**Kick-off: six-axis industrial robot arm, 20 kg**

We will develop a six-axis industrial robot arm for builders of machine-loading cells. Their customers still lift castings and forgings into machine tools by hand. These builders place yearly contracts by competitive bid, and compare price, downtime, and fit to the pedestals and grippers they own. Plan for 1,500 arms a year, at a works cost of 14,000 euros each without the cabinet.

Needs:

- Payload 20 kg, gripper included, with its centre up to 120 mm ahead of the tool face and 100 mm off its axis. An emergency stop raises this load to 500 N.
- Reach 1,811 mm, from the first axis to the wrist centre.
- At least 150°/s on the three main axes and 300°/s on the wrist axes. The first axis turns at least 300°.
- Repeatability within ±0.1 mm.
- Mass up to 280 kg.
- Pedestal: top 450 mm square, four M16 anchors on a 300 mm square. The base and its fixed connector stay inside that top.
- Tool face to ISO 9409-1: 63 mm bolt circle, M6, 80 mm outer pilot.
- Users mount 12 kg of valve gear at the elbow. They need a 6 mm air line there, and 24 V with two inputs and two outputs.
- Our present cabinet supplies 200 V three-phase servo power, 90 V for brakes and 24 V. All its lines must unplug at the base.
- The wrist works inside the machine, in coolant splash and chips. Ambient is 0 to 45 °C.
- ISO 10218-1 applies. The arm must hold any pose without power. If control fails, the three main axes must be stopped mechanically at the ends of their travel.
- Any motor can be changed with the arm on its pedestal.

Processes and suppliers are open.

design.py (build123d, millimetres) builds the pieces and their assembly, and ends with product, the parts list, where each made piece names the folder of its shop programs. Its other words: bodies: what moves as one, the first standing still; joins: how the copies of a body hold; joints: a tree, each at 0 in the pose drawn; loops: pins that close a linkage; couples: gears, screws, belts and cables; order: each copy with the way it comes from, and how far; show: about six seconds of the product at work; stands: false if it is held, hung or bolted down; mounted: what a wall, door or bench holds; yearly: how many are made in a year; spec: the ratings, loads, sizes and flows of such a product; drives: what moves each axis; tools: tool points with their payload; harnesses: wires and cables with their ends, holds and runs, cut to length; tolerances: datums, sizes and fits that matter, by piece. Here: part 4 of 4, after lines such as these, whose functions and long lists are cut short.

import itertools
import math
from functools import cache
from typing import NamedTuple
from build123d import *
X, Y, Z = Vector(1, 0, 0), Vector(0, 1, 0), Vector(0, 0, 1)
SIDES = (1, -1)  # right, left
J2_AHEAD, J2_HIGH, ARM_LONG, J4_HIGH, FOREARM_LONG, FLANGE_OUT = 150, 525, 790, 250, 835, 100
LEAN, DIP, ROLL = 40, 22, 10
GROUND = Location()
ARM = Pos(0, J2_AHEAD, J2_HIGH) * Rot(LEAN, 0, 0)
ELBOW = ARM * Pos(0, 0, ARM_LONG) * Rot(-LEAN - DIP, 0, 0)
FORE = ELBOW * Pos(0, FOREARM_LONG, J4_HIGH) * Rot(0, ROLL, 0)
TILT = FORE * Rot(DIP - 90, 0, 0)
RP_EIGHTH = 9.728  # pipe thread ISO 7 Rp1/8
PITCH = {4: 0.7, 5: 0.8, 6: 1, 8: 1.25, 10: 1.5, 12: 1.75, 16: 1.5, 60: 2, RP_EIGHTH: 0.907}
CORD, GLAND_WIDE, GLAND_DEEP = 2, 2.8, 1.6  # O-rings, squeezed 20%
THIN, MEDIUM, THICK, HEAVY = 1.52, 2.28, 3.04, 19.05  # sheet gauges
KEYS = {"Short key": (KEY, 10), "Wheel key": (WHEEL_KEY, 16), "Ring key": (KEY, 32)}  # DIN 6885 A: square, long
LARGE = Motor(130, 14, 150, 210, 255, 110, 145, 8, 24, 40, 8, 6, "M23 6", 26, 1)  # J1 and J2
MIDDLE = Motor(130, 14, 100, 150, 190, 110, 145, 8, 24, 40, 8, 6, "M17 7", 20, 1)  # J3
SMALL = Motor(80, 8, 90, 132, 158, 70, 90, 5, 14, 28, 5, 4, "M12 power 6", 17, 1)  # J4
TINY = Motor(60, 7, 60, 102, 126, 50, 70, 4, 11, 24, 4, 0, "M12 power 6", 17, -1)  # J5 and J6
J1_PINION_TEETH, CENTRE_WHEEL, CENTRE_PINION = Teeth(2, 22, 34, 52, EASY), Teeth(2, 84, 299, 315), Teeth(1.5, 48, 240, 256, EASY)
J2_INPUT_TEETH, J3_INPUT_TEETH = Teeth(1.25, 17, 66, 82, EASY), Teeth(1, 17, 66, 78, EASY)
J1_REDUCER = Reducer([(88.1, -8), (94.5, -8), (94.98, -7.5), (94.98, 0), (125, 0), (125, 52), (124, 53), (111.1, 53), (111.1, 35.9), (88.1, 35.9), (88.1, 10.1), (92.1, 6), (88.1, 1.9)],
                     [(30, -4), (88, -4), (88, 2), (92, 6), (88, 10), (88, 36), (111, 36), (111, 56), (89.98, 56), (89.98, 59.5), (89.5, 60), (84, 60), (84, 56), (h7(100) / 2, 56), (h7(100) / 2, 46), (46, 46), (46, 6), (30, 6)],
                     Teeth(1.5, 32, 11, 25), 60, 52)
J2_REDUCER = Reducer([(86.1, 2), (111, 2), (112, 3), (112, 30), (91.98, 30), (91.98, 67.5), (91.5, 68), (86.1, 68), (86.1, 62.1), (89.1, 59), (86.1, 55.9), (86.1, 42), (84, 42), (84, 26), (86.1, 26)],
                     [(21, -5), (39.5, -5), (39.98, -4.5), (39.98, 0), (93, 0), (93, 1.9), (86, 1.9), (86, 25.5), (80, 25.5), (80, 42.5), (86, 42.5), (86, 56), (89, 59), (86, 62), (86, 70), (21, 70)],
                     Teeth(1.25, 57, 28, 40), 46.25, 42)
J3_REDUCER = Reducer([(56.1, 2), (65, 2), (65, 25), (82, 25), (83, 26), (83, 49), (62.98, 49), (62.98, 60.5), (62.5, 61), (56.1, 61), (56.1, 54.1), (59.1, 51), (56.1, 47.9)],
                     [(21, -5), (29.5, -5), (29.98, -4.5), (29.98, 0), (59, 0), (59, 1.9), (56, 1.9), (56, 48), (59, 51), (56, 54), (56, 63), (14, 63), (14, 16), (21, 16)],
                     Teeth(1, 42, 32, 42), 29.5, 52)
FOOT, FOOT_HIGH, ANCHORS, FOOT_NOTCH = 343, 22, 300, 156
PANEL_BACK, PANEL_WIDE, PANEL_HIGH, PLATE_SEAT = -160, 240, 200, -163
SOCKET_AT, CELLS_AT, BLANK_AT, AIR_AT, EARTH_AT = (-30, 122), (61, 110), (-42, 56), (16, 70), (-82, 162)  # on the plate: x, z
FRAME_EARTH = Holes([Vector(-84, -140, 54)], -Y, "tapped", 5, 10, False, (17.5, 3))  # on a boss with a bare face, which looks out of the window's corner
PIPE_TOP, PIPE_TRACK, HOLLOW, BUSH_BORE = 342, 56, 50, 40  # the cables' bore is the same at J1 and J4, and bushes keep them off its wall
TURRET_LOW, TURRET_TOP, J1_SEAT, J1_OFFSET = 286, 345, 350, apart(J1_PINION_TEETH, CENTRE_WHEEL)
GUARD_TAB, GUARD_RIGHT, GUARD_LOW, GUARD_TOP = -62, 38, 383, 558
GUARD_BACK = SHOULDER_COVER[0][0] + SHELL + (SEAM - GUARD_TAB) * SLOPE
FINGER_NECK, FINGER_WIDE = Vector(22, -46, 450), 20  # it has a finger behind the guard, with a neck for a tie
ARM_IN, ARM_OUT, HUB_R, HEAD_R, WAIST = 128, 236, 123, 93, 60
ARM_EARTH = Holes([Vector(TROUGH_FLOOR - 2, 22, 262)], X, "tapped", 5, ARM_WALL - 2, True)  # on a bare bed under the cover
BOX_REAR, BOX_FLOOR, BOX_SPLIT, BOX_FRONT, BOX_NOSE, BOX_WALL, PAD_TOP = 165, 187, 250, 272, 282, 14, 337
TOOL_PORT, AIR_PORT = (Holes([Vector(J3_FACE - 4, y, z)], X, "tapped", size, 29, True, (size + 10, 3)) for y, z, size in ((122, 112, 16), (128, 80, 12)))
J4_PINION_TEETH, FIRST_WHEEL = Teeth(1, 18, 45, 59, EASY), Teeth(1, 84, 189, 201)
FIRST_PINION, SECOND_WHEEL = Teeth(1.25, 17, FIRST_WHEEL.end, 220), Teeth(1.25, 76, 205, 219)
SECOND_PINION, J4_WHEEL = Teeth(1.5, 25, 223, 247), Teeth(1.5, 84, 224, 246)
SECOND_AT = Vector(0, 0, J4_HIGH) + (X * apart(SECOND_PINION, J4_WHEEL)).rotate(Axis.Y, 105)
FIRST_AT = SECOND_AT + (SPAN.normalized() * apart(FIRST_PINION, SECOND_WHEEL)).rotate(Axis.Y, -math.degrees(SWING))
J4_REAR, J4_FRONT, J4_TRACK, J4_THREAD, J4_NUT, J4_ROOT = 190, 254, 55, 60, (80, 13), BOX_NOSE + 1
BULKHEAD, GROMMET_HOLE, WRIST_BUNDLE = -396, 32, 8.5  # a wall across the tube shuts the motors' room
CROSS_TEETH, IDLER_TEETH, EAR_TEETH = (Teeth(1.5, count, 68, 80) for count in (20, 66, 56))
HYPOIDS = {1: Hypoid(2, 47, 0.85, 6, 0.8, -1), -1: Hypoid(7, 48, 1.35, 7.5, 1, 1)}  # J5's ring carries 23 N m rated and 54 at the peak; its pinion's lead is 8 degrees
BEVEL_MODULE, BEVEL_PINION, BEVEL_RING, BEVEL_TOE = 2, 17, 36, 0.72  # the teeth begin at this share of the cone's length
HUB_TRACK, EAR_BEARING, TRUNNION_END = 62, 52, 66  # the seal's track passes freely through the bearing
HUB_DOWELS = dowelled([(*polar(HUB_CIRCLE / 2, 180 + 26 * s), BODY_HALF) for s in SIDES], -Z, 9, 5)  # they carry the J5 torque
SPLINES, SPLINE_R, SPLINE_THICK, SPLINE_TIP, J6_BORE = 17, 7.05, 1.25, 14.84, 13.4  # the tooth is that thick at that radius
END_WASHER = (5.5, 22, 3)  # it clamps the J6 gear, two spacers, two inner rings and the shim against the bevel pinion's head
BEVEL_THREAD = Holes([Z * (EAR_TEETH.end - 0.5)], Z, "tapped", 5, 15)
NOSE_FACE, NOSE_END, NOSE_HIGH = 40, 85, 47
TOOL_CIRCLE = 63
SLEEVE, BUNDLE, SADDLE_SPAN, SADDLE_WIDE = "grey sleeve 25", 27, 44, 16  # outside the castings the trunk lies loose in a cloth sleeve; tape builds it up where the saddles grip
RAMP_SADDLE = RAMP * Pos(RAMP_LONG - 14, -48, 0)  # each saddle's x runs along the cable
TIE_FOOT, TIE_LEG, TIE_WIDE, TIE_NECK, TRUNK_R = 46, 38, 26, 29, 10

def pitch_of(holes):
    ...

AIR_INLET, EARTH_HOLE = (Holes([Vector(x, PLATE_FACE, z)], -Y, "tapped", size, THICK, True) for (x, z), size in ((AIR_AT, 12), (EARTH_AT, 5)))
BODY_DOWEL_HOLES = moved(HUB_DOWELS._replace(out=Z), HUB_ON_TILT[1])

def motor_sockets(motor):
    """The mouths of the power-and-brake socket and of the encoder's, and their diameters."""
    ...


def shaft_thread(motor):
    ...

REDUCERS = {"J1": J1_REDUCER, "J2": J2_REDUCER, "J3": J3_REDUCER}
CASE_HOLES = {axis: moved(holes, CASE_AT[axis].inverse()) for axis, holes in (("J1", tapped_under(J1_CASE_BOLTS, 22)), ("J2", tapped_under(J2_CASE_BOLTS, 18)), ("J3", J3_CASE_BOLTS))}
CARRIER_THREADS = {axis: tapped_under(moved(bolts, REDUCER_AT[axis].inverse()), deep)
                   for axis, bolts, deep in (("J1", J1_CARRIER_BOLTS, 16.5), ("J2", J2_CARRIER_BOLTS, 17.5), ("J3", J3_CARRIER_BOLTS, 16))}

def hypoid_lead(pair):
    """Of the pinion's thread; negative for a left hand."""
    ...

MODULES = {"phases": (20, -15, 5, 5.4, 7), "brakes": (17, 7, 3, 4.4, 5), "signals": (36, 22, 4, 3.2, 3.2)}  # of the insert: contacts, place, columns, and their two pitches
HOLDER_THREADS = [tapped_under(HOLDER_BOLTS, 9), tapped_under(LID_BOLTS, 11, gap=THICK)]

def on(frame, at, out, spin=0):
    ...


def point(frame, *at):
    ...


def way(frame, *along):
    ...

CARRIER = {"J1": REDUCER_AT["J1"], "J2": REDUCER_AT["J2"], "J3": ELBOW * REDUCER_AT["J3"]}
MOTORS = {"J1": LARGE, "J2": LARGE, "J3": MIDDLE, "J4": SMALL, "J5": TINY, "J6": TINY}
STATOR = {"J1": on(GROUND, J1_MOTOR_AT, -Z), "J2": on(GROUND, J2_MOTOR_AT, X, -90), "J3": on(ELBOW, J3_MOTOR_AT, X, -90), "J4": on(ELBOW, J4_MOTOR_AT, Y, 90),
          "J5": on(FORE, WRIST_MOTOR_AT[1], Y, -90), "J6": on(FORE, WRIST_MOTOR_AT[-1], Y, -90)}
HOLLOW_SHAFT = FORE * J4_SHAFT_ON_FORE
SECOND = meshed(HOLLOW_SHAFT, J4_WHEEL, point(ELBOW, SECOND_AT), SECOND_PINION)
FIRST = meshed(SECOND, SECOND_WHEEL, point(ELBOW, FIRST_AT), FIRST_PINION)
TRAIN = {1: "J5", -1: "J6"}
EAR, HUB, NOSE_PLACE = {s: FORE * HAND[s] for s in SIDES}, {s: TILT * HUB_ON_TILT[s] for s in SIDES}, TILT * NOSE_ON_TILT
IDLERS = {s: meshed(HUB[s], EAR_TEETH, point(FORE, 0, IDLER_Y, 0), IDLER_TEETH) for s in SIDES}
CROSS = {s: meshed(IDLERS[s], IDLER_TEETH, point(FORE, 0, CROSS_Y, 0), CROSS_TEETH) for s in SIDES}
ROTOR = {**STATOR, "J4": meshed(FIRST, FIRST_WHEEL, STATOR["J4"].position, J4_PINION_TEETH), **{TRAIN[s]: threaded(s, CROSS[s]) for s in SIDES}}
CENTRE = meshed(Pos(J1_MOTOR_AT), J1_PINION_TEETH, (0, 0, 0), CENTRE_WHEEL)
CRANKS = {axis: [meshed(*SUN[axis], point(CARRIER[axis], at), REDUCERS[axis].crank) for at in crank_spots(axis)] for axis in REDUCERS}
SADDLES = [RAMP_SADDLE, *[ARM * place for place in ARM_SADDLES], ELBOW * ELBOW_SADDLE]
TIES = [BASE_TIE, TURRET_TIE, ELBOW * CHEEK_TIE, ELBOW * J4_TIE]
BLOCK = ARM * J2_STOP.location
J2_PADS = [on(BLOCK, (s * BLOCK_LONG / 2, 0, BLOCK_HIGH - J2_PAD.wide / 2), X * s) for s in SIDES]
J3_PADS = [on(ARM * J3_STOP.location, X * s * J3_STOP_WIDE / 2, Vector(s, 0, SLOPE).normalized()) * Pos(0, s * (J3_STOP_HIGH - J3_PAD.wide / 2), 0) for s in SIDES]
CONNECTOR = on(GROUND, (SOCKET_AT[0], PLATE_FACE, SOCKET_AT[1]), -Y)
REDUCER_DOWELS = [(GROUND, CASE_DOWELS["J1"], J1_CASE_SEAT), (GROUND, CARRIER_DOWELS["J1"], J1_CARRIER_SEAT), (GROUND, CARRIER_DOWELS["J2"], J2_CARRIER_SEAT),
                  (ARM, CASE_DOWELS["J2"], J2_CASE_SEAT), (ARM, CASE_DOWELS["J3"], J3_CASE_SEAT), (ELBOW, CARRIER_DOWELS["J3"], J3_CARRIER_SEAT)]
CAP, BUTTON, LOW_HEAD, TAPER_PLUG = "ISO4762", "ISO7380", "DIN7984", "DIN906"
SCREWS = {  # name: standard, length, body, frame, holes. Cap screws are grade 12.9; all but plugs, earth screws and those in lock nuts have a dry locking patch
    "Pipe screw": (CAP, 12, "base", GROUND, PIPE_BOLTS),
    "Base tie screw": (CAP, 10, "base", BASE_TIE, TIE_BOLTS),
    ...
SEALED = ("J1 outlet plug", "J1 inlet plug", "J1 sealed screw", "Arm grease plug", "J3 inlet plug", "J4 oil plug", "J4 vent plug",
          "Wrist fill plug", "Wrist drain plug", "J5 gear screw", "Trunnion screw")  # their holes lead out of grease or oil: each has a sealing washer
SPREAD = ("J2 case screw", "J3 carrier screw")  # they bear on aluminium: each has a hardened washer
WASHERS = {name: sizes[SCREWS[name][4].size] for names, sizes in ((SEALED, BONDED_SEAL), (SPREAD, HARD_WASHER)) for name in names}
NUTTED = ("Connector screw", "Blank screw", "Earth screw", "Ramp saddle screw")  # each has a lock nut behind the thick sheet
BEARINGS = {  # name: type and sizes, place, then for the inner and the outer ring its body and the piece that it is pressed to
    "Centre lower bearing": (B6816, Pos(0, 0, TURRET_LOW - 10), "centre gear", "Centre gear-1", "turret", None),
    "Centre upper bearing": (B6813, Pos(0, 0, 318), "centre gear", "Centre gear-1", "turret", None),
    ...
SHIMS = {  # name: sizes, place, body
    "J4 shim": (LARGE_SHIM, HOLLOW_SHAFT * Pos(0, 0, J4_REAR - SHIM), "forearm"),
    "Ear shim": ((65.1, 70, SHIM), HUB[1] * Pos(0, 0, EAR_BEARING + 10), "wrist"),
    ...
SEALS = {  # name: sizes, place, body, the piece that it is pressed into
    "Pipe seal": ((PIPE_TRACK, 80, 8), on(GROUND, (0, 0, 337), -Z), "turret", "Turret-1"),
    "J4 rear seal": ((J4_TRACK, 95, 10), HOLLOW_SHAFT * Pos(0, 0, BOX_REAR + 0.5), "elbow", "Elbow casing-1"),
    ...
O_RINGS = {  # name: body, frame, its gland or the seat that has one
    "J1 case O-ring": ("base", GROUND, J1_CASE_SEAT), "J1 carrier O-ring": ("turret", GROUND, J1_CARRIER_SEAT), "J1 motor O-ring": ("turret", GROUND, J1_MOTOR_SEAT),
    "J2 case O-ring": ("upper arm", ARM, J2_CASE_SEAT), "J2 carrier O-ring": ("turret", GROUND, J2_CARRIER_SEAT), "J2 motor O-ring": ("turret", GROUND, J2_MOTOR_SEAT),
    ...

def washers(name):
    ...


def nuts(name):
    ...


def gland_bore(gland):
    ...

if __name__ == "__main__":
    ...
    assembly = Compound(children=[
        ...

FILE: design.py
        *washers("J1 sealed screw"),  # J1 sealed screw washer
        *washers("Arm grease plug"),  # Arm grease plug washer
        *washers("J3 inlet plug"),  # J3 inlet plug washer
        *washers("J2 case screw"),  # J2 case screw washer
        *washers("J3 carrier screw"),  # J3 carrier screw washer
        *washers("J4 oil plug"),  # J4 oil plug washer
        *washers("J4 vent plug"),  # J4 vent plug washer
        *washers("Wrist fill plug"),  # Wrist fill plug washer
        *washers("Wrist drain plug"),  # Wrist drain plug washer
        *washers("J5 gear screw"),  # J5 gear screw washer
        *washers("Trunnion screw"),  # Trunnion screw washer
        *nuts("Connector screw"),  # Connector screw nut
        *nuts("Blank screw"),  # Blank screw nut
        *nuts("Earth screw"),  # Earth screw nut
        *nuts("Ramp saddle screw"),  # Ramp saddle screw nut
    ])


# ================================================================ The product
YELLOW, YELLOW_PLASTIC, GREY, BLACK = "#e8c21e paint", "#e8c21e plastic", "#45474a paint", "#17181a paint"
GEAR_STEEL, SHEET, STRONG_SHEET, ALUMINIUM = "case-hardening steel 16MnCr5", "steel DC01", "mild steel S235", "aluminium A356"
MADE = {
    "Base": ("ductile iron", GREY), "Turret": ("ductile iron", YELLOW), "Cable pipe": ("steel C45", "blackened steel"),
    "Stop dog": ("structural steel S355", BLACK), "Stop block": ("steel C45", "blackened steel"),
    **dict.fromkeys(("Upper arm", "Elbow casing", "Gearbox cover", "Forearm", "Wrist housing", "Side cover", "Tilting body"), (ALUMINIUM, YELLOW)),  # T6, yield 210 MPa: the foundry solution-treats and ages them as part of its step
    **dict.fromkeys(("Shoulder cover", "Elbow cover", "Motor hood", "Forearm hatch"), ("PC-ABS V0", YELLOW_PLASTIC)),
    **dict.fromkeys(("Plate gasket", "Blank gasket", "Lid gasket", "Hatch gasket", "Stop pad", "Elbow stop pad"), ("rubber NBR", "black rubber")),
    **dict.fromkeys(("Cable bracket", "Cable guard", "Elbow apron"), (STRONG_SHEET, YELLOW)), "Arm cover": (SHEET, YELLOW),
    "Connector plate": (SHEET, GREY), "Battery lid": (SHEET, "#3f464c paint"), "Blank plate": (SHEET, BLACK), "Tie bracket": (STRONG_SHEET, BLACK), "Cable saddle": (SHEET, "zinc steel"),
    **dict.fromkeys(("Centre gear", "J1 pinion", "J2 input gear", "J3 input gear", "J4 pinion", "J4 first shaft", "J4 first wheel", "J4 second shaft", "J4 second wheel",
                     "J4 hollow shaft", "J4 seal sleeve", "Cross shaft", "Idler", "J5 gear", "J6 gear"), (GEAR_STEEL, "steel")),
    "Idler pin": ("alloy steel 42CrMo4", "steel"), "Trunnion": ("alloy steel 42CrMo4", "steel"), "Wrist nose": ("steel C45", "blackened steel"), "Tool flange": ("alloy steel 42CrMo4", "blackened steel"),
}
MOTOR_NAMES = {motor: (f"AC servo motor 200 V {rating}, up to {rpm} rpm, with shaft seal, brake and absolute encoder", grams)
               for motor, rating, rpm, grams in ((LARGE, "2.5 kW 12 N m", 4500, 14000), (MIDDLE, "2 kW 8 N m", 4000, 10000), (SMALL, "750 W 2.4 N m", 5000, 3100), (TINY, "500 W 1.4 N m", 5000, 1700))}
MOTOR_PARTS = {"stator": (BLACK, 0.56), "rotor": ("steel", 0.24), "brake": (BLACK, 0.18), "encoder cap": ("#d0261c plastic", 0.016), "encoder board": ("green plastic", 0.004)}  # finish, share of the mass
# The reducers have the ratings of these catalogue types; their pilots and bolt circles are made to order
REDUCER_NAMES = {"J1": ("hollow cycloidal reducer, 980 N m, with main bearings (RV-100C class)", 20000), "J2": ("cycloidal reducer, 1590 N m, with main bearings (Fine Cyclo DA40 class)", 14700),
                 "J3": ("cycloidal reducer, 486 N m, with main bearings (Fine Cyclo DA25 class)", 6500)}
CARRIES = {"J1": "turret", "J2": "turret", "J3": "elbow", "J4": "elbow", "J5": "forearm", "J6": "forearm"}  # the link that each motor rides on
PINIONS = {"J1": "J1 pinion-1", "J2": "J2 input gear-1", "J3": "J3 input gear-1", "J4": "J4 pinion-1", "J5": "J5 hypoid pinion-1", "J6": "J6 hypoid pinion-1"}


def copies(name, *numbers):
    return [f"{name}-{k}" for k in numbers or range(1, sum(len(holes.at) for holes in SCREWS[name][4:]) + 1)]


def worn(name, what):
    """The washer or nut of each of those screws."""
    return [copy.replace(name, f"{name} {what}") for copy in copies(name)]


def ones(*names):
    return [f"{name}-1" for name in names]


def threads(*groups):
    return [{"male": False, "d": holes.size, "pitch": pitch_of(holes), "from": at, "to": at - holes.out * holes.depth} for holes in groups for at in holes.at]


def stem(size, long, male=True):
    return [{"male": male, "d": size, "pitch": PITCH[size], "from": [0, 0, 0], "to": [0, 0, -long]}]


pieces = {
    **{name: {"folder": name.lower().replace(" ", "_"), "material": material, "finish": finish} for name, (material, finish) in MADE.items()},
    **{name: {"bought": f"{standard} M{holes.size}x{long}", "finish": "blackened steel", **({"material": "alloy steel 42CrMo4", "threads": stem(holes.size, long)} if standard == LOW_HEAD else {})}
       for name, (standard, long, _, _, holes, *_) in SCREWS.items() if standard != TAPER_PLUG},
    "J2 inlet plug": {"bought": "taper pipe plug DIN 906 R1/8, precoated with thread sealant", "material": "steel C45", "finish": "blackened steel", "threads": stem(RP_EIGHTH, 8)},
    **{f"{name} washer": {"bought": f"ISO7089 M{SCREWS[name][4].size}", "finish": "blackened steel"} for name in SPREAD},
    **{f"{name} washer": {"bought": f"bonded sealing washer M{SCREWS[name][4].size}, steel with an NBR lip", "material": SHEET, "finish": "zinc steel"} for name in SEALED},
    **{f"{name} nut": {"bought": f"ISO10511 M{SCREWS[name][4].size}"} for name in NUTTED},
    **{name: {"bought": "ground shim ring {:.0f} x {:.0f} x {:g}, chosen in steps of 0.02".format(*sizes), "material": "steel C45", "finish": "steel"} for name, (sizes, *_) in SHIMS.items()},
    **{f"{name} {which} ring": {"bought": kind[0], "material": "bearing steel 100Cr6", "finish": "steel"} for name, (kind, *_) in BEARINGS.items() for which in ("inner", "outer")},
    **{name: {"bought": "rotary shaft lip seal {} x {} x {}".format(*sizes), "material": "rubber NBR", "finish": "black rubber"} for name, (sizes, *_) in SEALS.items()},
    **{name: {"bought": f"ORING {gland_bore(seat)}x{CORD}", "material": "rubber NBR"} for name, (_, _, seat) in O_RINGS.items()},
    **{f"{axis} motor {part}": {"bought": MOTOR_NAMES[motor][0], "finish": finish, "grams": round(share * MOTOR_NAMES[motor][1]), **({"threads": threads(shaft_thread(motor))} if part == "rotor" and motor.tap else {})}
       for axis, motor in MOTORS.items() for part, (finish, share) in MOTOR_PARTS.items()},
    **{f"{axis} reducer case": {"bought": name, "finish": BLACK, "grams": 0.36 * grams, "threads": threads(*[CASE_HOLES[axis]] * (axis != "J3"))} for axis, (name, grams) in REDUCER_NAMES.items()},
    **{f"{axis} reducer carrier": {"bought": name, "finish": "blackened steel", "grams": 0.61 * grams, "threads": threads(CARRIER_THREADS[axis])} for axis, (name, grams) in REDUCER_NAMES.items()},
    **{f"{axis} reducer crank": {"bought": name, "finish": "steel", "grams": 0.01 * grams} for axis, (name, grams) in REDUCER_NAMES.items()},
    # A gear cutter supplies the hypoid and bevel gears as matched pairs
    **{f"{TRAIN[s]} hypoid {part}": {"bought": f"hypoid gear pair {pair.count}:{pair.starts}, hardened and lapped", "material": GEAR_STEEL, "finish": "steel"} for s, pair in HYPOIDS.items() for part in ("ring", "pinion")},
    **{f"Bevel {part}": {"bought": f"straight bevel gear pair {BEVEL_RING}:{BEVEL_PINION}, module {BEVEL_MODULE}, hardened and lapped", "material": GEAR_STEEL, "finish": "steel", "threads": threads(*tapped)}
       for part, tapped in (("ring", []), ("pinion", [BEVEL_THREAD]))},
    **{name: {"bought": "heavy-duty connector, bulkhead housing 16B with its seal and two levers; modular insert with two leading PE terminals, 20 x 16 A 500 V, 17 x 10 A 160 V and 36 x 4 A 32 V", "finish": finish, "grams": grams}
       for name, finish, grams in (("Base connector", "#c9cccf paint", 220), ("Connector insert", "#b9bab2 plastic", 130))},
    "Battery box": {"bought": "battery holder for four C cells, 6 V, with spring contacts, a 0.5 A fuse and leads", "material": "ABS", "finish": "black plastic", "threads": threads(*HOLDER_THREADS)},
    "Cell": {"bought": "alkaline cell LR14, 1.5 V", "finish": "nickel", "grams": 66},
    "Air union": {"bought": "push-in bulkhead rotary union with ball bearing, for 6 mm hose, M12", "material": "brass C360", "finish": "nickel", "threads": stem(12, 10)},
    "Air outlet": {"bought": "long push-in bulkhead swivel elbow for 6 mm hose, M12", "material": "brass C360", "finish": "nickel", "threads": stem(12, 31)},  # both unions have a fine pitch
    "Union nut": {"bought": "lock nut M12, 17 across flats", "material": "brass C360", "finish": "nickel", "threads": stem(12, -5, False)},
    "Tool socket": {"bought": "M12 bulkhead feed-through socket, angled and rotatable, 8 poles, M16 x 1.5", "finish": "nickel", "grams": 40, "threads": stem(16, 31)},
    "Sight glass": {"bought": "oil sight glass M16 x 1.5 with its sealing ring", "finish": "clear", "grams": 6, "threads": stem(16, 9)},
    "J4 bearing nut": {"bought": "self-locking bearing nut M60 x 2, 80 x 13", "material": "steel C45", "finish": "steel", "threads": stem(J4_THREAD, J4_NUT[1], False)},
    "End washer": {"bought": "shaft end washer {} x {} x {}".format(*END_WASHER), "material": "steel C45", "finish": "blackened steel"},
    "Cable bush": {"bought": f"push-in cable bush for a {HOLLOW} mm bore, {BUSH_BORE} inside", "material": "PA6", "finish": "black plastic"},
    "Forearm grommet": {"bought": f"slit sealing grommet for a {GROMMET_HOLE} mm hole", "material": "rubber NBR", "finish": "black rubber"},
    **{name: {"bought": f"parallel key DIN 6885 A {size} x {size} x {long}", "material": "steel C45", "finish": "steel"} for name, (size, long) in KEYS.items()},
    "Circlip": {"bought": "circlip DIN 471 20 x 1.2", "material": "spring steel", "finish": "blackened steel", "flexible": True},
    "Clinch nut": {"bought": "CLINCH M6"},
    "Clinch bush": {"bought": "STANDOFF M5x8"},
    "Hub dowel": {"bought": "ISO2338 5x16"},
    "Dowel": {"bought": "ISO2338 6x16"},
    **{name: {"bought": f"diamond locating pin {sizes}, hardened and ground, shank p6, head f7", "material": "bearing steel 100Cr6", "finish": "steel"}
       for name, sizes in (("Diamond dowel", "6 x 17"), ("Reducer dowel", "8 x 20"))},
    "Cover dowel": {"bought": "ISO2338 4x10"},
}

bodies = {
    "base": [*ones("Base", "Plate gasket", "Connector plate", "Blank plate", "Blank gasket", "Battery lid", "Lid gasket", "Battery box", "Base connector", "Connector insert", "Air union", "Union nut",
                   "Cable pipe", "Tie bracket", "J1 reducer case", "Reducer dowel"), *copies("Cell", 1, 2, 3, 4), *copies("Cable bush", 1, 2)],
    "turret": [*ones("Turret", "Stop dog", "Shoulder cover", "Cable bracket", "Cable guard", "Cable saddle", "J1 reducer carrier", "J2 reducer carrier", "Clinch bush"),
               "Tie bracket-2", *copies("Clinch nut", 1, 2), *copies("Reducer dowel", 2, 3)],
    "upper arm": [*ones("Upper arm", "Arm cover", "Stop block", "J2 reducer case", "J3 reducer case"), *copies("Stop pad", 1, 2), *copies("Elbow stop pad", 1, 2),
                  *copies("Cable saddle", 2, 3), *copies("Reducer dowel", 4, 5)],
    "elbow": [*ones("Elbow casing", "Gearbox cover", "Elbow cover", "Elbow apron", "Motor hood", "Tool socket", "Air outlet", "Sight glass", "J3 reducer carrier"),
              "Cable saddle-4", "Reducer dowel-6", *copies("Tie bracket", 3, 4), "Dowel-2", "Diamond dowel-1"],
    "forearm": [*ones("Forearm", "J4 hollow shaft", "J4 seal sleeve", "J4 bearing nut", "Forearm hatch", "Hatch gasket", "Forearm grommet", "Wrist housing"), "Sight glass-2", "Cable bush-3",
                *copies("Side cover", 1, 2), *copies("Idler pin", 1, 2), *copies("Dowel", 1, 3), "Diamond dowel-2", *copies("Cover dowel", 1, 2, 3, 4)],
    "wrist": [*ones("Tilting body", "J5 gear", "Trunnion", "Wrist nose"), *copies("Hub dowel", 1, 2)],
    "flange": ones("Tool flange", "Bevel ring"),
    "centre gear": ["Centre gear-1"],
    "J4 first shaft": ["J4 first shaft-1", "J4 first wheel-1", "Short key-1"],
    "J4 second shaft": ["J4 second shaft-1", "J4 second wheel-1", "Wheel key-1"],
    "J5 cross shaft": ["Cross shaft-1", "J5 hypoid ring-1", "Ring key-1"],
    "J6 cross shaft": ["Cross shaft-2", "J6 hypoid ring-1", "Ring key-2"],
    "J5 idler": ["Idler-1"],
    "J6 idler": ["Idler-2"],
    "bevel shaft": ["Bevel pinion-1", "End washer-1"],
    "J6 gear": ["J6 gear-1"],
    **{f"{axis} rotor": [f"{axis} motor rotor-1", PINIONS[axis]] for axis in MOTORS},
    **{f"{axis} crank {k}": [f"{axis} reducer crank-{k}"] for axis in REDUCERS for k in (1, 2, 3)},
}
joins = [[wheel, shaft, "press"] for wheel, shaft in (
    ("J4 first wheel-1", "J4 first shaft-1"), ("J4 second wheel-1", "J4 second shaft-1"), ("J5 hypoid ring-1", "Cross shaft-1"), ("J6 hypoid ring-1", "Cross shaft-2"),
    ("J4 seal sleeve-1", "J4 hollow shaft-1"), *zip(copies("Cable bush", 1, 2, 3), ones("Base", "Cable pipe", "J4 hollow shaft")),
    ("Clinch bush-1", "Cable guard-1"), *[(nut, "Cable bracket-1") for nut in copies("Clinch nut", 1, 2)], *[(pin, "Tilting body-1") for pin in copies("Hub dowel", 1, 2)],
    *zip(copies("Reducer dowel", 1, 2, 3, 4, 5, 6), ones("Base", "Turret", "Turret", "Upper arm", "Upper arm", "Elbow casing")),
    *zip(copies("Dowel", 1, 2, 3), ones("J4 hollow shaft", "Elbow casing", "Forearm")), *zip(copies("Diamond dowel", 1, 2), ones("Elbow casing", "Forearm")),
    *[(pin, "Wrist housing-1") for pin in copies("Idler pin", 1, 2) + copies("Cover dowel", 1, 2, 3, 4)])]
joins.append(["Forearm grommet-1", "Forearm-1", "snap"])
joins += [[pad, stop, "glue"] for name, stop in (("Stop pad", "Stop block-1"), ("Elbow stop pad", "Upper arm-1")) for pad in copies(name, 1, 2)]
for axis, link in CARRIES.items():
    bodies[link] += [f"{axis} motor {part}-1" for part in MOTOR_PARTS if part != "rotor"]
for name, (_, _, link, *_) in SCREWS.items():
    bodies[link] += copies(name) + worn(name, "washer") * (name in WASHERS) + worn(name, "nut") * (name in NUTTED)
for name, (_, _, link) in SHIMS.items():
    bodies[link] += ones(name)
for k, axis in enumerate(TRAIN.values(), 1):
    bodies[f"{axis} rotor"].append(f"Circlip-{k}")
    joins.append([f"Circlip-{k}", PINIONS[axis], "snap"])
for name, (link, *_) in O_RINGS.items():
    bodies[link] += ones(name)
for name, (_, _, link, housing) in SEALS.items():
    bodies[link] += ones(name)
    joins.append([f"{name}-1", housing, "press"])
for name, (_, _, turning, shaft, standing, housing) in BEARINGS.items():
    for which, link, seat in (("inner", turning, shaft), ("outer", standing, housing)):
        bodies[link] += ones(f"{name} {which} ring")
        if seat:
            joins.append([f"{name} {which} ring-1", seat, "press"])


def hinge(name, link, moves, place, at=0, **more):
    """A hinge about a place's z axis."""
    return {"name": name, "type": "hinge", "on": link, "moves": moves, "at": point(place, 0, 0, at), "axis": way(place, Z), **more}


def geared(follows, follower, teeth, drive, driver, driver_teeth, sign=-1):
    return {"follows": follows, "drive": drive, "ratio": sign * driver_teeth.count / teeth.count, "between": [follower, driver]}


def coupled(follows, follower, drive, driver, ratio):
    return {"follows": follows, "drive": drive, "ratio": ratio, "between": [follower, driver]}


def unit(follows, follower, drive, driver, ratio):
    return {**coupled(follows, follower, drive, driver, ratio), "unit": True}


# Ranges: the controller's limits, less the angle as drawn; J1 to J3 have hard stops just beyond them. The controller also keeps the wrist out of the base
# The axes are mastered with a fixture that stands on the base's locating faces and takes the tool flange
joints = [
    hinge("J1", "base", "turret", GROUND, TURRET_LOW, range=[-170, 170]),
    hinge("J2", "turret", "upper arm", on(ARM, (0, 0, 0), -X), -ARM_IN, range=[-100 + LEAN, 160 + LEAN]),
    hinge("J3", "upper arm", "elbow", on(ELBOW, (0, 0, 0), X), ARM_IN, range=[-90 + LEAN + DIP, 215 + LEAN + DIP]),
    hinge("J4", "elbow", "forearm", HOLLOW_SHAFT, BOX_SPLIT, range=[-200 - ROLL, 200 - ROLL]),
    hinge("J5", "forearm", "wrist", HUB[1], range=[-180 + 90 - DIP, 180 + 90 - DIP]),
    hinge("J6", "wrist", "flange", NOSE_PLACE, NOSE_END, range=[-450, 450]),
    *[hinge(f"{axis} rotor", link, f"{axis} rotor", ROTOR[axis]) for axis, link in CARRIES.items()],
    *[hinge(f"{axis} crank {k}", CARRIES[axis], f"{axis} crank {k}", place, REDUCERS[axis].crank.end) for axis in REDUCERS for k, place in enumerate(CRANKS[axis], 1)],
    hinge("centre gear", "turret", "centre gear", CENTRE, TURRET_LOW),
    hinge("J4 first shaft", "elbow", "J4 first shaft", FIRST, FIRST_WHEEL.end),
    hinge("J4 second shaft", "elbow", "J4 second shaft", SECOND, SECOND_WHEEL.end),
    *[hinge(f"{TRAIN[s]} {name}", "forearm", f"{TRAIN[s]} {name}", places[s], EAR_TEETH.start) for s in SIDES for name, places in (("idler", IDLERS), ("cross shaft", CROSS))],
    hinge("bevel shaft", "wrist", "bevel shaft", HUB[-1], EAR_BEARING),
    hinge("J6 gear", "forearm", "J6 gear", HUB[-1], EAR_TEETH.start),
]
# The J6 gear is fast on the bevel shaft. The shaft's angle counts from the wrist and the gear's from the forearm, so their spline adds J5's turn to the J6 train
loops = [{"between": ["J6 gear", "bevel shaft"], "at": point(HUB[-1], SPLINE_R, 0, (EAR_TEETH.start + EAR_TEETH.end) / 2), "axis": way(HUB[-1], Z)}]
couples = [
    *[unit(f"{axis} crank {k}", f"{axis} reducer crank-{k}", axis, f"{axis} reducer {output}-1", sign * REDUCERS[axis].pins)
      for axis, output, sign in (("J1", "carrier", -1), ("J2", "case", -1), ("J3", "carrier", -1)) for k in (1, 2, 3)],
    geared("centre gear", "Centre gear-1", CENTRE_PINION, "J1 crank 1", "J1 reducer crank-1", J1_REDUCER.crank),
    geared("J1 rotor", "J1 pinion-1", J1_PINION_TEETH, "centre gear", "Centre gear-1", CENTRE_WHEEL, 1),  # 132 : 1 in all
    geared("J2 rotor", "J2 input gear-1", J2_INPUT_TEETH, "J2 crank 1", "J2 reducer crank-1", J2_REDUCER.crank),  # 141 : 1
    geared("J3 rotor", "J3 input gear-1", J3_INPUT_TEETH, "J3 crank 1", "J3 reducer crank-1", J3_REDUCER.crank),  # 128 : 1
    geared("J4 second shaft", "J4 second shaft-1", SECOND_PINION, "J4", "J4 hollow shaft-1", J4_WHEEL),
    geared("J4 first shaft", "J4 first shaft-1", FIRST_PINION, "J4 second shaft", "J4 second wheel-1", SECOND_WHEEL),
    geared("J4 rotor", "J4 pinion-1", J4_PINION_TEETH, "J4 first shaft", "J4 first wheel-1", FIRST_WHEEL),  # 70 : 1
    geared("J5 idler", "Idler-1", IDLER_TEETH, "J5", "J5 gear-1", EAR_TEETH),
    geared("J5 cross shaft", "Cross shaft-1", CROSS_TEETH, "J5 idler", "Idler-1", IDLER_TEETH),
    coupled("bevel shaft", "Bevel pinion-1", "J6", "Bevel ring-1", -BEVEL_RING / BEVEL_PINION),
    geared("J6 idler", "Idler-2", IDLER_TEETH, "J6 gear", "J6 gear-1", EAR_TEETH),
    geared("J6 cross shaft", "Cross shaft-2", CROSS_TEETH, "J6 idler", "Idler-2", IDLER_TEETH),
    # 66 : 1 and 41 : 1; with J5 and J6 both at full speed the J6 motor makes 4880 rpm
    *[coupled(f"{TRAIN[s]} rotor", PINIONS[TRAIN[s]], f"{TRAIN[s]} cross shaft", f"{TRAIN[s]} hypoid ring-1", -pair.count / pair.starts) for s, pair in HYPOIDS.items()],
]
# J1 and J3 are limited by their reducers; J2, J4, J5 and J6 by their motors, at efficiencies of 0.8, 0.93, 0.73 and 0.8.
# At long reach the controller eases J2's starts, to keep the tilt on J1's bearings within their 2450 N m
drives = [{"joint": axis, "by": [f"{axis} motor stator-1", f"{axis} motor rotor-1"], "rated": rated, "peak": peak, "speed": speed, "brake": True, **({"with": "J5"} if axis == "J6" else {})}
          for axis, rated, peak, speed in (("J1", 980, 2450, 195), ("J2", 1350, 3060, 175), ("J3", 486, 1030, 180), ("J4", 150, 300, 360), ("J5", 65, 150, 360), ("J6", 40, 80, 550))]
# Both hub dowels carry J5's torque, so both are round and their holes are held close: reamed in the body, and jig-ground in the hardened gear
tolerances = {name: {"features": [{"at": at - holes.out * holes.depth / 2, "d": holes.size, "size": "H7", "position": 0.02} for at in holes.at]}
              for name, holes in (("Tilting body", BODY_DOWEL_HOLES), ("J5 gear", HUB_DOWELS))}


# ---------------------------------------------------------------- Order of assembly
def put(names, frame=None, along=Z, travel=150):
    return [{"put": [names] if isinstance(names, str) else names, **({"from": way(frame, along), "travel": travel} if frame else {})}]


def screwed(*names):
    """Screws, each after its sealing washer and before its lock nut."""
    steps = []
    for name in names:
        _, long, _, frame, *groups = SCREWS[name]
        for each in [worn(name, "washer")] * (name in WASHERS) + [copies(name)]:
            waiting = iter(each)
            steps += [step for holes in groups for step in put([next(waiting) for _ in holes.at], frame, holes.out, long + 10)]
        if name in NUTTED:
            steps += put(worn(name, "nut"), frame, -groups[0].out, 12)
    return steps


def shimmed(name, end):
    return put(f"{name}-1", SHIMS[name][1], Z * end, 60)


def pressed(name, end, travel=150):
    """A bearing, from one end of its axis."""
    return put(ones(f"{name} inner ring", f"{name} outer ring"), BEARINGS[name][1], Z * end, travel)


def lipped(name, end=1):
    return put(f"{name}-1", SEALS[name][1], Z * end)


def laid(name, end=1):
    """An O-ring, into its gland or (-1) over the pilot that will enter it."""
    return put(f"{name}-1", O_RINGS[name][1], O_RINGS[name][2].out * end, 60)


def bench(name, steps, frame, along, travel=150):
    return [{"group": name, "steps": steps}, *put(f"@{name}", frame, along, travel)]


def motor_fitted(axis):
    """J1 to J4 get their gears on the bench; the wrist's motors slide into their pinions."""
    motor = [f"{axis} motor {part}-1" for part in MOTOR_PARTS]
    if MOTORS[axis].tap:
        steps = bench(f"{axis} motor", put(motor) + put(PINIONS[axis], ROTOR[axis], Z, 50) + screwed(f"{axis} pinion screw"), ROTOR[axis], -Z)
    else:
        steps = put(motor, ROTOR[axis], -Z)
    return laid(f"{axis} motor O-ring") + steps + screwed(f"{axis} motor screw")


def pinned(k):
    """A reducer's dowel, into the bare casting, so that no press goes through the reducer's bearings."""
    frame, holes, _ = REDUCER_DOWELS[k - 1]
    return put(f"Reducer dowel-{k}", frame, holes.out, 40)


def reducer_fitted(axis, end):
    return put([f"{axis} reducer case-1", f"{axis} reducer carrier-1", *copies(f"{axis} reducer crank", 1, 2, 3)], CARRIER[axis], Z * end)


def hypoid_stage(s, k):
    axis = TRAIN[s]
    shaft = put(f"Cross shaft-{k}") + put(f"Ring key-{k}", CROSS[s], X, 40) + put(f"{axis} hypoid ring-1", CROSS[s], -Z, 60) + shimmed(f"{axis} ring shim", -1) + pressed(f"{axis} centre bearing", -1)
    pinion = put(PINIONS[axis]) + shimmed(f"{axis} pinion shim", -1) + pressed(f"{axis} pinion bearing", -1) + put(f"Circlip-{k}", ROTOR[axis], -Z, 20)
    built, wound_in = bench(f"{axis} pinion", pinion, ROTOR[axis], -Z, 55)
    return [*bench(f"{axis} cross shaft", shaft, EAR[s], X), built, {**wound_in, "lead": hypoid_lead(HYPOIDS[s]), "at": ROTOR[axis].position}, *shimmed(f"{axis} pinion spacer", -1), *motor_fitted(axis)]


def ear_train(s, k):
    axis, ear = TRAIN[s], EAR[s]
    return (put(f"Idler pin-{k}", ear, X) + bench(f"{axis} idler", put(f"Idler-{k}") + pressed(f"{axis} idler bearing", 1), ear, X) + shimmed(f"{axis} idler shim", 1) + shimmed(f"{axis} cover shim", 1)
            + put(copies("Cover dowel", 2 * k - 1, 2 * k), ear, X) + bench(f"{axis} side cover", put(f"Side cover-{k}") + pressed(f"{axis} cover bearing", -1), ear, X))


plate_steps = [*put("Connector plate-1"), *put(ones("Base connector", "Connector insert"), GROUND, -Y), *put("Blank gasket-1", GROUND, -Y), *put("Blank plate-1", GROUND, -Y),
               *screwed("Connector screw", "Blank screw", "Earth screw"), *put("Air union-1", GROUND, -Y), *put("Union nut-1", GROUND, Y), *put("Battery box-1", GROUND, Y), *screwed("Battery box screw")]
countershaft_steps = [  # their wheels overlap, so they are meshed on the bench and go into the casing together
    *bench("first shaft", put("J4 first shaft-1") + put("Short key-1", FIRST, X, 40) + put("J4 first wheel-1", FIRST, -Z) + pressed("First rear bearing", -1), ELBOW, Y),
    *bench("second shaft", put("J4 second shaft-1") + put("Wheel key-1", SECOND, X, 40) + put("J4 second wheel-1", SECOND, -Z) + pressed("Second rear bearing", -1), ELBOW, (SECOND_AT - FIRST_AT).normalized())]

forearm_steps = [*put("Gearbox cover-1"), *pressed("J4 front bearing", 1), *pressed("First front bearing", -1), *pressed("Second front bearing", -1), *put("J4 hollow shaft-1", FORE, -Y),
                 *put("J4 seal sleeve-1", FORE, Y), *lipped("J4 front seal", -1), *put("Dowel-1", FORE, Y),
                 *bench("forearm tube", put("Forearm-1") + put(["Dowel-3", "Diamond dowel-2"], FORE, Y) + laid("Forearm O-ring") + laid("Sleeve O-ring"), FORE, Y), *screwed("Forearm screw")]
arm_steps = [*put("Upper arm-1"), *pinned(4), *pinned(5), *put("Stop block-1", BLOCK), *screwed("Stop screw"),
             *[step for name, places in (("Stop pad", J2_PADS), ("Elbow stop pad", J3_PADS)) for k, place in enumerate(places, 1) for step in put(f"{name}-{k}", place, Z, 15)]]
casing_steps = [*put("Elbow casing-1"), *pinned(6), *put(["Dowel-2", "Diamond dowel-1"], ELBOW, Y), *laid("J3 carrier O-ring")]
trunnion_steps = [*put("Trunnion-1"), *pressed("Bevel head bearing", -1), *shimmed("Bevel bearing spacer", 1), *pressed("Bevel tail bearing", 1), *shimmed("Bevel shim", -1), *put("Bevel pinion-1", HUB[-1], -Z),
                  *shimmed("J6 gear spacer", 1), *put("J6 gear-1", HUB[-1], Z, 40), *put("End washer-1", HUB[-1], Z, 40), *screwed("Bevel shaft screw")]
nose_steps = [*put("Wrist nose-1"), *pressed("J6 front bearing", 1), *pressed("J6 rear bearing", -1), *shimmed("Flange shim", 1), *lipped("Flange seal", -1), *put("Tool flange-1", NOSE_PLACE, Z),
              *put("Bevel ring-1", NOSE_PLACE, -Z), *screwed("Bevel ring screw")]
wrist_steps = [*put("Wrist housing-1"), *lipped("Right ear seal"), *lipped("Left ear seal"), *pressed("Right ear bearing", 1), *pressed("Left ear bearing", 1),
               *hypoid_stage(1, 1), *hypoid_stage(-1, 2)]
body_steps = [*put("Tilting body-1"), *laid("Right hub O-ring"), *laid("Left hub O-ring")]
fork_steps = [*bench("tilting body", body_steps, FORE, Y), *put(copies("Hub dowel", 1, 2), FORE, X), *shimmed("Ear shim", 1), *put("J5 gear-1", FORE, X), *screwed("J5 gear screw"),
              *bench("trunnion", trunnion_steps, FORE, -X), *screwed("Trunnion screw"),
              *ear_train(1, 1), *ear_train(-1, 2), *screwed("Side cover screw", "Wrist drain plug", "Wrist fill plug"),
              *put("Sight glass-2", FORE, Z), *laid("Nose O-ring"), *bench("nose", nose_steps, TILT, Y), *screwed("Nose screw")]
order = [
    *put("Base-1"), *put("Tie bracket-1", GROUND, -Z, 220), *laid("Pipe O-ring"), *put("Cable pipe-1", GROUND), *screwed("Base tie screw", "Pipe screw", "J1 outlet plug"),
    *put("Cable bush-1", GROUND, -Z, 220), *laid("J1 case O-ring"), *pinned(1), *reducer_fitted("J1", 1), *screwed("J1 case screw"),
    *bench("centre gear", put("Centre gear-1") + pressed("Centre lower bearing", -1) + pressed("Centre upper bearing", 1), GROUND, Z), *laid("J1 carrier O-ring", -1),
    *bench("turret", put("Turret-1") + pinned(2) + pinned(3) + lipped("Pipe seal"), GROUND, Z), *screwed("J1 carrier screw", "J1 sealed screw", "J1 inlet plug", "J2 inlet plug"),
    *put("Cable bush-2", GROUND, Z, 40), *put("Stop dog-1", GROUND, Y), *screwed("Dog screw"),
    *laid("J2 carrier O-ring"), *reducer_fitted("J2", 1), *screwed("J2 carrier screw"), *laid("J2 case O-ring", -1),
    *bench("upper arm", arm_steps, ARM, X), *screwed("J2 case screw", "Arm grease plug"),
    *motor_fitted("J2"), *motor_fitted("J1"), *put("Tie bracket-2", GROUND, Z, 60), *screwed("Turret tie screw"),
    *bench("cable bracket", put("Cable bracket-1") + put(copies("Clinch nut", 1, 2), GROUND, Y, 20), GROUND, -Y), *screwed("Bracket screw"),
    *laid("J3 case O-ring"), *reducer_fitted("J3", -1), *screwed("J3 case screw"),
    *bench("elbow casing", casing_steps, ELBOW, -X), *screwed("J3 carrier screw", "J3 inlet plug"), *motor_fitted("J3"),
    *bench("countershafts", countershaft_steps, ELBOW, Y),
    *bench("forearm", forearm_steps, ELBOW, Y), *[step for name in copies("Gearbox screw") for step in put(name, ELBOW, Y, 40)],
    *pressed("J4 rear bearing", -1, 60), *shimmed("J4 shim", -1), *put("J4 bearing nut-1", ELBOW, -Y, 60), *lipped("J4 rear seal", -1), *put("Cable bush-3", ELBOW, -Y, 40),
    *screwed("J4 oil plug", "J4 vent plug"), *put("Sight glass-1", ELBOW, Y), *motor_fitted("J4"),
    *put("Tie bracket-3", ELBOW, -X), *put("Tie bracket-4", ELBOW, -Y), *screwed("Cheek tie screw", "J4 tie screw"), *put(ones("Tool socket", "Air outlet"), ELBOW, X, 35),
    *put("Plate gasket-1", GROUND, -Y), *screwed("Frame earth screw", "Arm earth screw"), *bench("connector plate", plate_steps, GROUND, -Y), *screwed("Plate screw"),
    *[step for k, place in enumerate(SADDLES, 1) for step in put(f"Cable saddle-{k}", place, Z, 25)], *screwed("Ramp saddle screw", "Arm saddle screw", "Elbow saddle screw"),
    *put("Forearm grommet-1", FORE, Y, 220), *bench("wrist", wrist_steps, FORE, Y, 200), *screwed("Wrist screw"), *fork_steps,
    *[step for k in (1, 2, 3, 4) for step in put(f"Cell-{k}", GROUND, -Y)], *put("Lid gasket-1", GROUND, -Y), *put("Battery lid-1", GROUND, -Y), *screwed("Battery lid screw"),
    *bench("cable guard", put("Cable guard-1") + put("Clinch bush-1", GROUND, -Y, 20), GROUND, -Y), *screwed("Guard screw", "Guard top screw"),
    *put("Shoulder cover-1", GROUND, -X, 280), *put("Arm cover-1", ARM, X), *put("Motor hood-1", ELBOW, -Y, 200), *screwed("Shoulder cover screw", "Arm cover screw", "Hood screw"),
    *put("Elbow cover-1", ELBOW, -X, 220), *put("Elbow apron-1", ELBOW, -Y), *put("Hatch gasket-1", FORE, -X), *put("Forearm hatch-1", FORE, -X), *screwed("Elbow cover screw", "Apron screw", "Hatch screw"),
]

# ---------------------------------------------------------------- Wiring
# The controller stands in its own cabinet; everything ends at the base connector.
# The harness is a loose lay of single wires and thin pairs. The thickest that twist with J4, the encoders' screened pairs, are 2.3 across and bear 780 degrees a metre each way.
# On the axes alone, J1 twists 0.37 m of it by 170 degrees and J4 0.33 m by 200: 460 and 610 a metre; the bends next to them take up a share as well.
# The air hose isn't twisted: it runs by itself from the turret to the connector plate, and its end turns with J1 in the rotary union there.
# All that ends on the connector plate has a service loop, so the plate comes 200 off the base; the harness is laid before the plate and the earth screws.
#   PE from the insert's two leading terminals to the base, and through two splices to each motor, the upper arm and the connector plate; covers and saddles are earthed by their screws, in bare threads;
#   the cabinet holds the breakers and fuses of all rails but the cells'
#   200 V three-phase, from the cabinet's six-axis servo amplifier: J1 and J2 11 A, J3 9 A, J4 4 A, J5 and J6 3 A; U, V and W of each motor, in the 16 A module
#   90 V DC, 0.4 A a brake, from the amplifier's brake output, which the cabinet's stop button cuts with the drives; two wires a motor, in the 10 A module
#   5 V, 0.3 A an encoder, and its screened serial pair, from the amplifier's feedback inputs; in the signal module, where each screen has its contact
#   6 V, under 1 mA, from the four cells in the base; two wires from encoder to encoder keep the turn counts
#   24 V, 0.7 A, two inputs and two outputs, from the amplifier's tool port; from the signal module to the socket on the elbow, beside the air hose
MOTOR_AMPS, HEAVY_AXES = {"J1": 11, "J2": 11, "J3": 9, "J4": 4, "J5": 3, "J6": 3}, ("J1", "J2", "J3")
POWER_PINS = {"M23 6": (1, 2, 6, 4, 5, 3), "M17 7": (1, 2, 3, 4, 5, 7), "M12 power 6": (1, 2, 3, 4, 5, 6)}  # U, V, W, the brake's two, and the plug's own earth contact
numbers = itertools.count(1)
contacts = {module: [next(numbers) for _ in range(size[0])] for module, size in MODULES.items()}


def plugged(frame, copy, by, at, out, **more):
    return {"on": copy, "by": by, "at": point(frame, at), "out": way(frame, out), **more}


def held(frame, at, along, **how):
    return {"at": point(frame, at), "along": way(frame, along), **how}


def led(frame, *spots):
    return [point(frame, at) for at in spots]


def covered(cover, *via):
    return {"via": list(via), "cover": cover}


def wired(end, size, module, net, pin, colour, amps):
    """A single wire from the next free contact of one of the connector's modules."""
    return [net, f"base.{contacts[module].pop(0)}", f"{end}.{pin}", f"{size} PTFE flex 600 V {colour}", amps]


def cabled(kind, across, end, cores):
    """A small cable from the connector, likewise."""
    return {"kind": f"{kind} ETFE torsion robot cable", "d": across, "from": "base", "to": end,
            "cores": [[net, str(contacts[module].pop(0)), str(pin), colour, amps] for module, net, pin, colour, amps in cores]}


def earthed(start, end, size="AWG14"):
    return ["PE", start, end, f"{size} PTFE flex 600 V green-yellow"]


ends = {
    "base": plugged(CONNECTOR, "Base connector-1", "heavy-duty 75", (0, 0, -6), -Z, drawn="Connector insert-1", amps=16),
    "cells": plugged(GROUND, "Battery box-1", "lead", (CELLS_AT[0] - 15, PLATE_SEAT + 29, CELLS_AT[1]), Y),
    "earth": plugged(GROUND, "Earth screw-1", "ring M5", (EARTH_AT[0], PLATE_SEAT, EARTH_AT[1]), X, row=Y),
    "frame earth": plugged(GROUND, "Frame earth screw-1", "ring M5", FRAME_EARTH.at[0], X, row=-Y),
    "arm earth": plugged(ARM, "Arm earth screw-1", "ring M5", ARM_EARTH.at[0], -Z, row=way(ARM, X)),
    "earth splice": held(GROUND, (-45, -95, 150), X, by="splice"),
    "elbow splice": held(ELBOW, (5, 118, 72), Z, by="splice", body="elbow"),
    "air in": plugged(GROUND, "Air union-1", "fitting", AIR_INLET.at[0] + Y * 10, Y),
    "air out": plugged(ELBOW, "Air outlet-1", "fitting", AIR_PORT.at[0] - X * 31, -X),
    "tool": plugged(ELBOW, "Tool socket-1", "M12 8", TOOL_PORT.at[0] - X * 31, -X, keyed="sleeve marked TOOL"),
    **{f"{axis} {name}": plugged(STATOR[axis], f"{axis} motor brake-1", by, mouth, Z * motor.way, keyed=f"sleeve marked {axis}")
       for axis, motor in MOTORS.items() for name, by, (mouth, _) in zip(("power", "encoder"), (motor.power, "M12 8"), motor_sockets(motor))},
}
holds = {
    "base fan": held(GROUND, (-12, -90, 116), (1, 0.7, -0.4)),
    "base tie": held(TIES[0], (MEDIUM + TRUNK_R, 0, TIE_NECK), Y, tie="Tie bracket-1"),
    "turret tie": held(TIES[1], (-TRUNK_R, 0, TIE_NECK), Y, tie="Tie bracket-2"),
    "finger": held(GROUND, FINGER_NECK - Y * (THICK + 8), (0.7, 0, -0.7), tie="Cable bracket-1"),
    "elbow fan": held(ELBOW, (30, 10, -92), X),
    "cheek tie": held(TIES[2], (MEDIUM + 7, 0, TIE_NECK), Y, tie="Tie bracket-3"),
    "J4 tie": held(TIES[3], (-3.5, 0, TIE_NECK), -Y, tie="Tie bracket-4"),
    "grommet": held(FORE, (0, BULKHEAD - 4, 0), Y, by="Forearm grommet-1", after="Forearm grommet-1"),
    **{name: held(place, (0, 0, BUNDLE / 2 - 0.2), X, by=f"Cable saddle-{k}", after=f"Cable saddle-{k}") for k, (name, place) in enumerate(zip(("ramp", "arm foot", "arm head", "elbow"), SADDLES), 1)},
}
runs = [
    ["base", 78, "base fan"], ["cells", 100, "base fan"], ["base fan", 58, "earth splice"], ["base fan", 125, "earth"],
    covered("sleeve", "base fan", 330, (28, -76, 78), (8, -72, 34), (-52, -68, 34), (-84, -60, 85), (-76, -45, 150), "base tie"),  # this and the next two: the plate's service loops
    ["base", 290, (-48, -122, 128), (-72, -92, 112), (-45, -100, 80), (-5, -112, 62), (-30, -134, 52), "frame earth"],
    ["air in", 700, (30, -90, 62), (42, -10, 55), (42, 48, 85), (28, 42, 135), (12, 4, 190), (10, 0, 260), (10, 0, 400), "turret tie"],
    covered("sleeve", "base tie", 670, (-72, 52, 156), (-50, 90, 120), (-15, 88, 78), (0, 45, 62), (0, 10, 85), (0, 2, 130), (0, 0, 200), (0, 0, 340), "turret tie"),  # twists with J1
    covered("sleeve", "turret tie", 240, (-6, -22, 524), (-20, -54, 510), (-24, -60, 455), (-26, -40, 425), "J1 power"),
    covered("sleeve", "turret tie", 220, (-4, 18, 522), (-14, 52, 512), (-22, 58, 470), (-29, 32, 450), "J1 encoder"),
    covered("sleeve", "turret tie", 285, (-2, 18, 526), (-4, 56, 514), (-4, 75, 455), (-10, 125, 440), "J2 power"),
    covered("sleeve", "turret tie", 275, (-4, 18, 526), (-12, 58, 514), (-16, 72, 455), (-30, 112, 438), "J2 encoder"),
    covered("grey sleeve", "turret tie", 180, (0, -16, 526), (-2, -54, 520), (2, -60, 478), "finger", 172, "ramp"),
    ["arm foot", 125, "arm earth"],
    covered(SLEEVE, "ramp", 710, (225, -62, 312), (305, -55, 272), (322, 90, 330), (262, 105, 500), "arm foot"),  # the J2 loop
    covered(SLEEVE, "arm foot", 546, "arm head"),  # pulled straight in the trough before the saddles close
    covered(SLEEVE, "arm head", 795, *led(ARM, (258, 0, 755), (340, 15, 765), (395, 70, 725), (335, 122, 695), (220, 132, 695), (105, 95, 705)), "elbow"),  # the J3 loop
    covered("grey sleeve", "elbow", 115, *led(ELBOW, (78, 35, -102)), "elbow fan"),
    covered("sleeve", "elbow fan", 55, "J3 power"), covered("sleeve", "elbow fan", 73, "J3 encoder"), covered("tape", "elbow fan", 205, *led(ELBOW, (-12, 50, -95), (5, 95, -50)), "cheek tie"),
    covered("sleeve", "cheek tie", 225, *led(ELBOW, (-38, 112, 72)), "tool"), ["cheek tie", 90, "air out"], ["cheek tie", 64, "elbow splice"],
    covered("tape", "cheek tie", 122, "J4 tie"), covered("sleeve", "J4 tie", 164, *led(ELBOW, (-35, 138, 180)), "J4 power"), covered("sleeve", "J4 tie", 144, *led(ELBOW, (-35, 126, 182)), "J4 encoder"),
    covered("sleeve", "cheek tie", 585, *led(ELBOW, (15, 92, 110), (4, 56, 175), (0, 54, 230), (0, 100, 254), (0, 170, J4_HIGH)), "grommet"),  # twists with J4
    *[covered("sleeve", "grommet", 160, *led(FORE, (12 * s, BULKHEAD + 24, -rise), (34 * s, BULKHEAD + 26, -34), (wide * s, BULKHEAD + 16, -6)), f"{TRAIN[s]} {name}")
      for s in SIDES for name, rise, wide in (("power", 16, 48), ("encoder", 20, 44))],  # service loops: the wrist is plugged in, and out, while it hangs in front of the forearm
]
wires = [["PE", "base.PE1", "frame earth.1", "4 mm2 green-yellow"], ["PE", "base.PE2", "earth splice.1", "2.5 mm2 green-yellow"], ["PE", "earth splice.1", "earth.1", "2.5 mm2 green-yellow"],
         earthed("earth splice.1", "arm earth.1"), earthed("earth splice.1", "elbow splice.1")]
cables = [{"kind": "nylon hose 6x4 grey", "d": 6, "from": "air in", "to": "air out"}]
for axis, amps in MOTOR_AMPS.items():
    power, (*live, earth) = f"{axis} power", POWER_PINS[MOTORS[axis].power]
    phases = [("phases", f"{axis} {phase}", pin, colour, amps) for phase, pin, colour in zip("UVW", live, ("brown", "black", "grey"))]
    brake = [("brakes", f"{axis} BRAKE{pole}", pin, f"{colour} 0.34 mm2", 0.4) for pole, pin, colour in zip("+-", live[3:], ("red", "blue"))]
    size = "AWG14" if axis in HEAVY_AXES else "AWG20"
    wires += [*[wired(power, size, *phase) for phase in phases], earthed("earth splice.1" if CARRIES[axis] == "turret" else "elbow splice.1", f"{power}.{earth}", size)]
    supply = [("signals", "+5V", 1, "red 0.25 mm2", 0.3), ("signals", "0V", 2, "black 0.25 mm2", 0.3)]
    serial = [("signals", f"{axis} DATA+", 3, "white", 0.02), ("signals", f"{axis} DATA-", 4, "blue", 0.02), ("signals", "SCREEN", 8, "screen", 0)]
    cables += [cabled("2x0.34 600 V unjacketed", 2.2, power, brake), cabled("2x0.25 unjacketed", 2.2, f"{axis} encoder", supply), cabled("2x0.14 screened", 2.3, f"{axis} encoder", serial)]
tool_port = [("+24V", 1, "brown", 0.7), ("IN1", 2, "white", 0.02), ("TOOL 0V", 3, "blue", 0.7), ("IN2", 4, "black", 0.02), ("OUT1", 5, "grey", 0.2), ("OUT2", 6, "pink", 0.2)]
cables.append(cabled("6x0.25 unjacketed", 2.9, "tool", [("signals", *core) for core in tool_port]))
backed_up = [("cells", 1), *[(f"{axis} encoder", 5) for axis in MOTORS]]
cables += [{"kind": "2x0.14 ETFE torsion robot cable", "d": 2.2, "from": a, "to": b,
            "cores": [[net, str(first + k), str(second + k), colour, 0.001] for k, (net, colour) in enumerate((("+6V", "red"), ("CELLS 0V", "black")))]}
           for (a, first), (b, second) in zip(backed_up, backed_up[1:])]
harnesses = [{"name": "Arm harness", "after": "Plate gasket-1", "ends": ends, "holds": holds, "runs": runs, "cables": cables, "wires": wires}]


product = {
    "name": "Six-axis industrial robot arm, 20 kg",
    "yearly": 1500,
    "pieces": pieces, "bodies": bodies, "joins": joins, "joints": joints, "loops": loops, "couples": couples, "drives": drives, "order": order, "harnesses": harnesses, "tolerances": tolerances,
    "tools": [{"on": "Tool flange-1", "at": point(TILT, 0, FLANGE_OUT, 0), "payload_kg": 20}],
    "stands": False, "mounted": ["Base-1"],
    "show": [
        {"move": {"J1": 50, "J2": 70, "J3": 60, "J4": -ROLL, "J5": 10}, "seconds": 1.4},
        {"move": {"J2": 88, "J3": 68, "J5": 20, "J6": 90}, "seconds": 0.7},
        {"move": {"J1": 0, "J2": 45, "J3": 80, "J4": 100, "J5": 110, "J6": 240}, "seconds": 1.3},
        {"move": {"J1": -80, "J2": 85, "J3": 72, "J4": -ROLL, "J5": 13, "J6": -240}, "seconds": 1.5},
        {"move": {"J1": 0, "J2": 0, "J3": 0, "J4": 0, "J5": 0, "J6": 0}, "seconds": 1.4},
    ],
    "spec": {"grams": 250000, "mates": [["Base-1", f"holes {ANCHORS}"], ["Tool flange-1", f"PCD {TOOL_CIRCLE}"]],
             "loads": [{"on": "Tool flange-1", "newtons": 500, "way": -Z, "at": point(TILT, 0, FLANGE_OUT, 0)},  # the payload, in an emergency stop
                       {"on": "Elbow casing-1", "newtons": 300, "way": -Z, "at": point(ELBOW, 0, BOX_SPLIT - 40, PAD_TOP)},  # 12 kg of equipment, likewise
                       {"on": "Cable bracket-1", "newtons": 150, "way": -Z, "at": RAMP_SADDLE.position},  # a hand
                       {"on": "Cable guard-1", "newtons": 150, "way": Y, "at": [0, GUARD_BACK, GUARD_TOP - 20]}]},
}
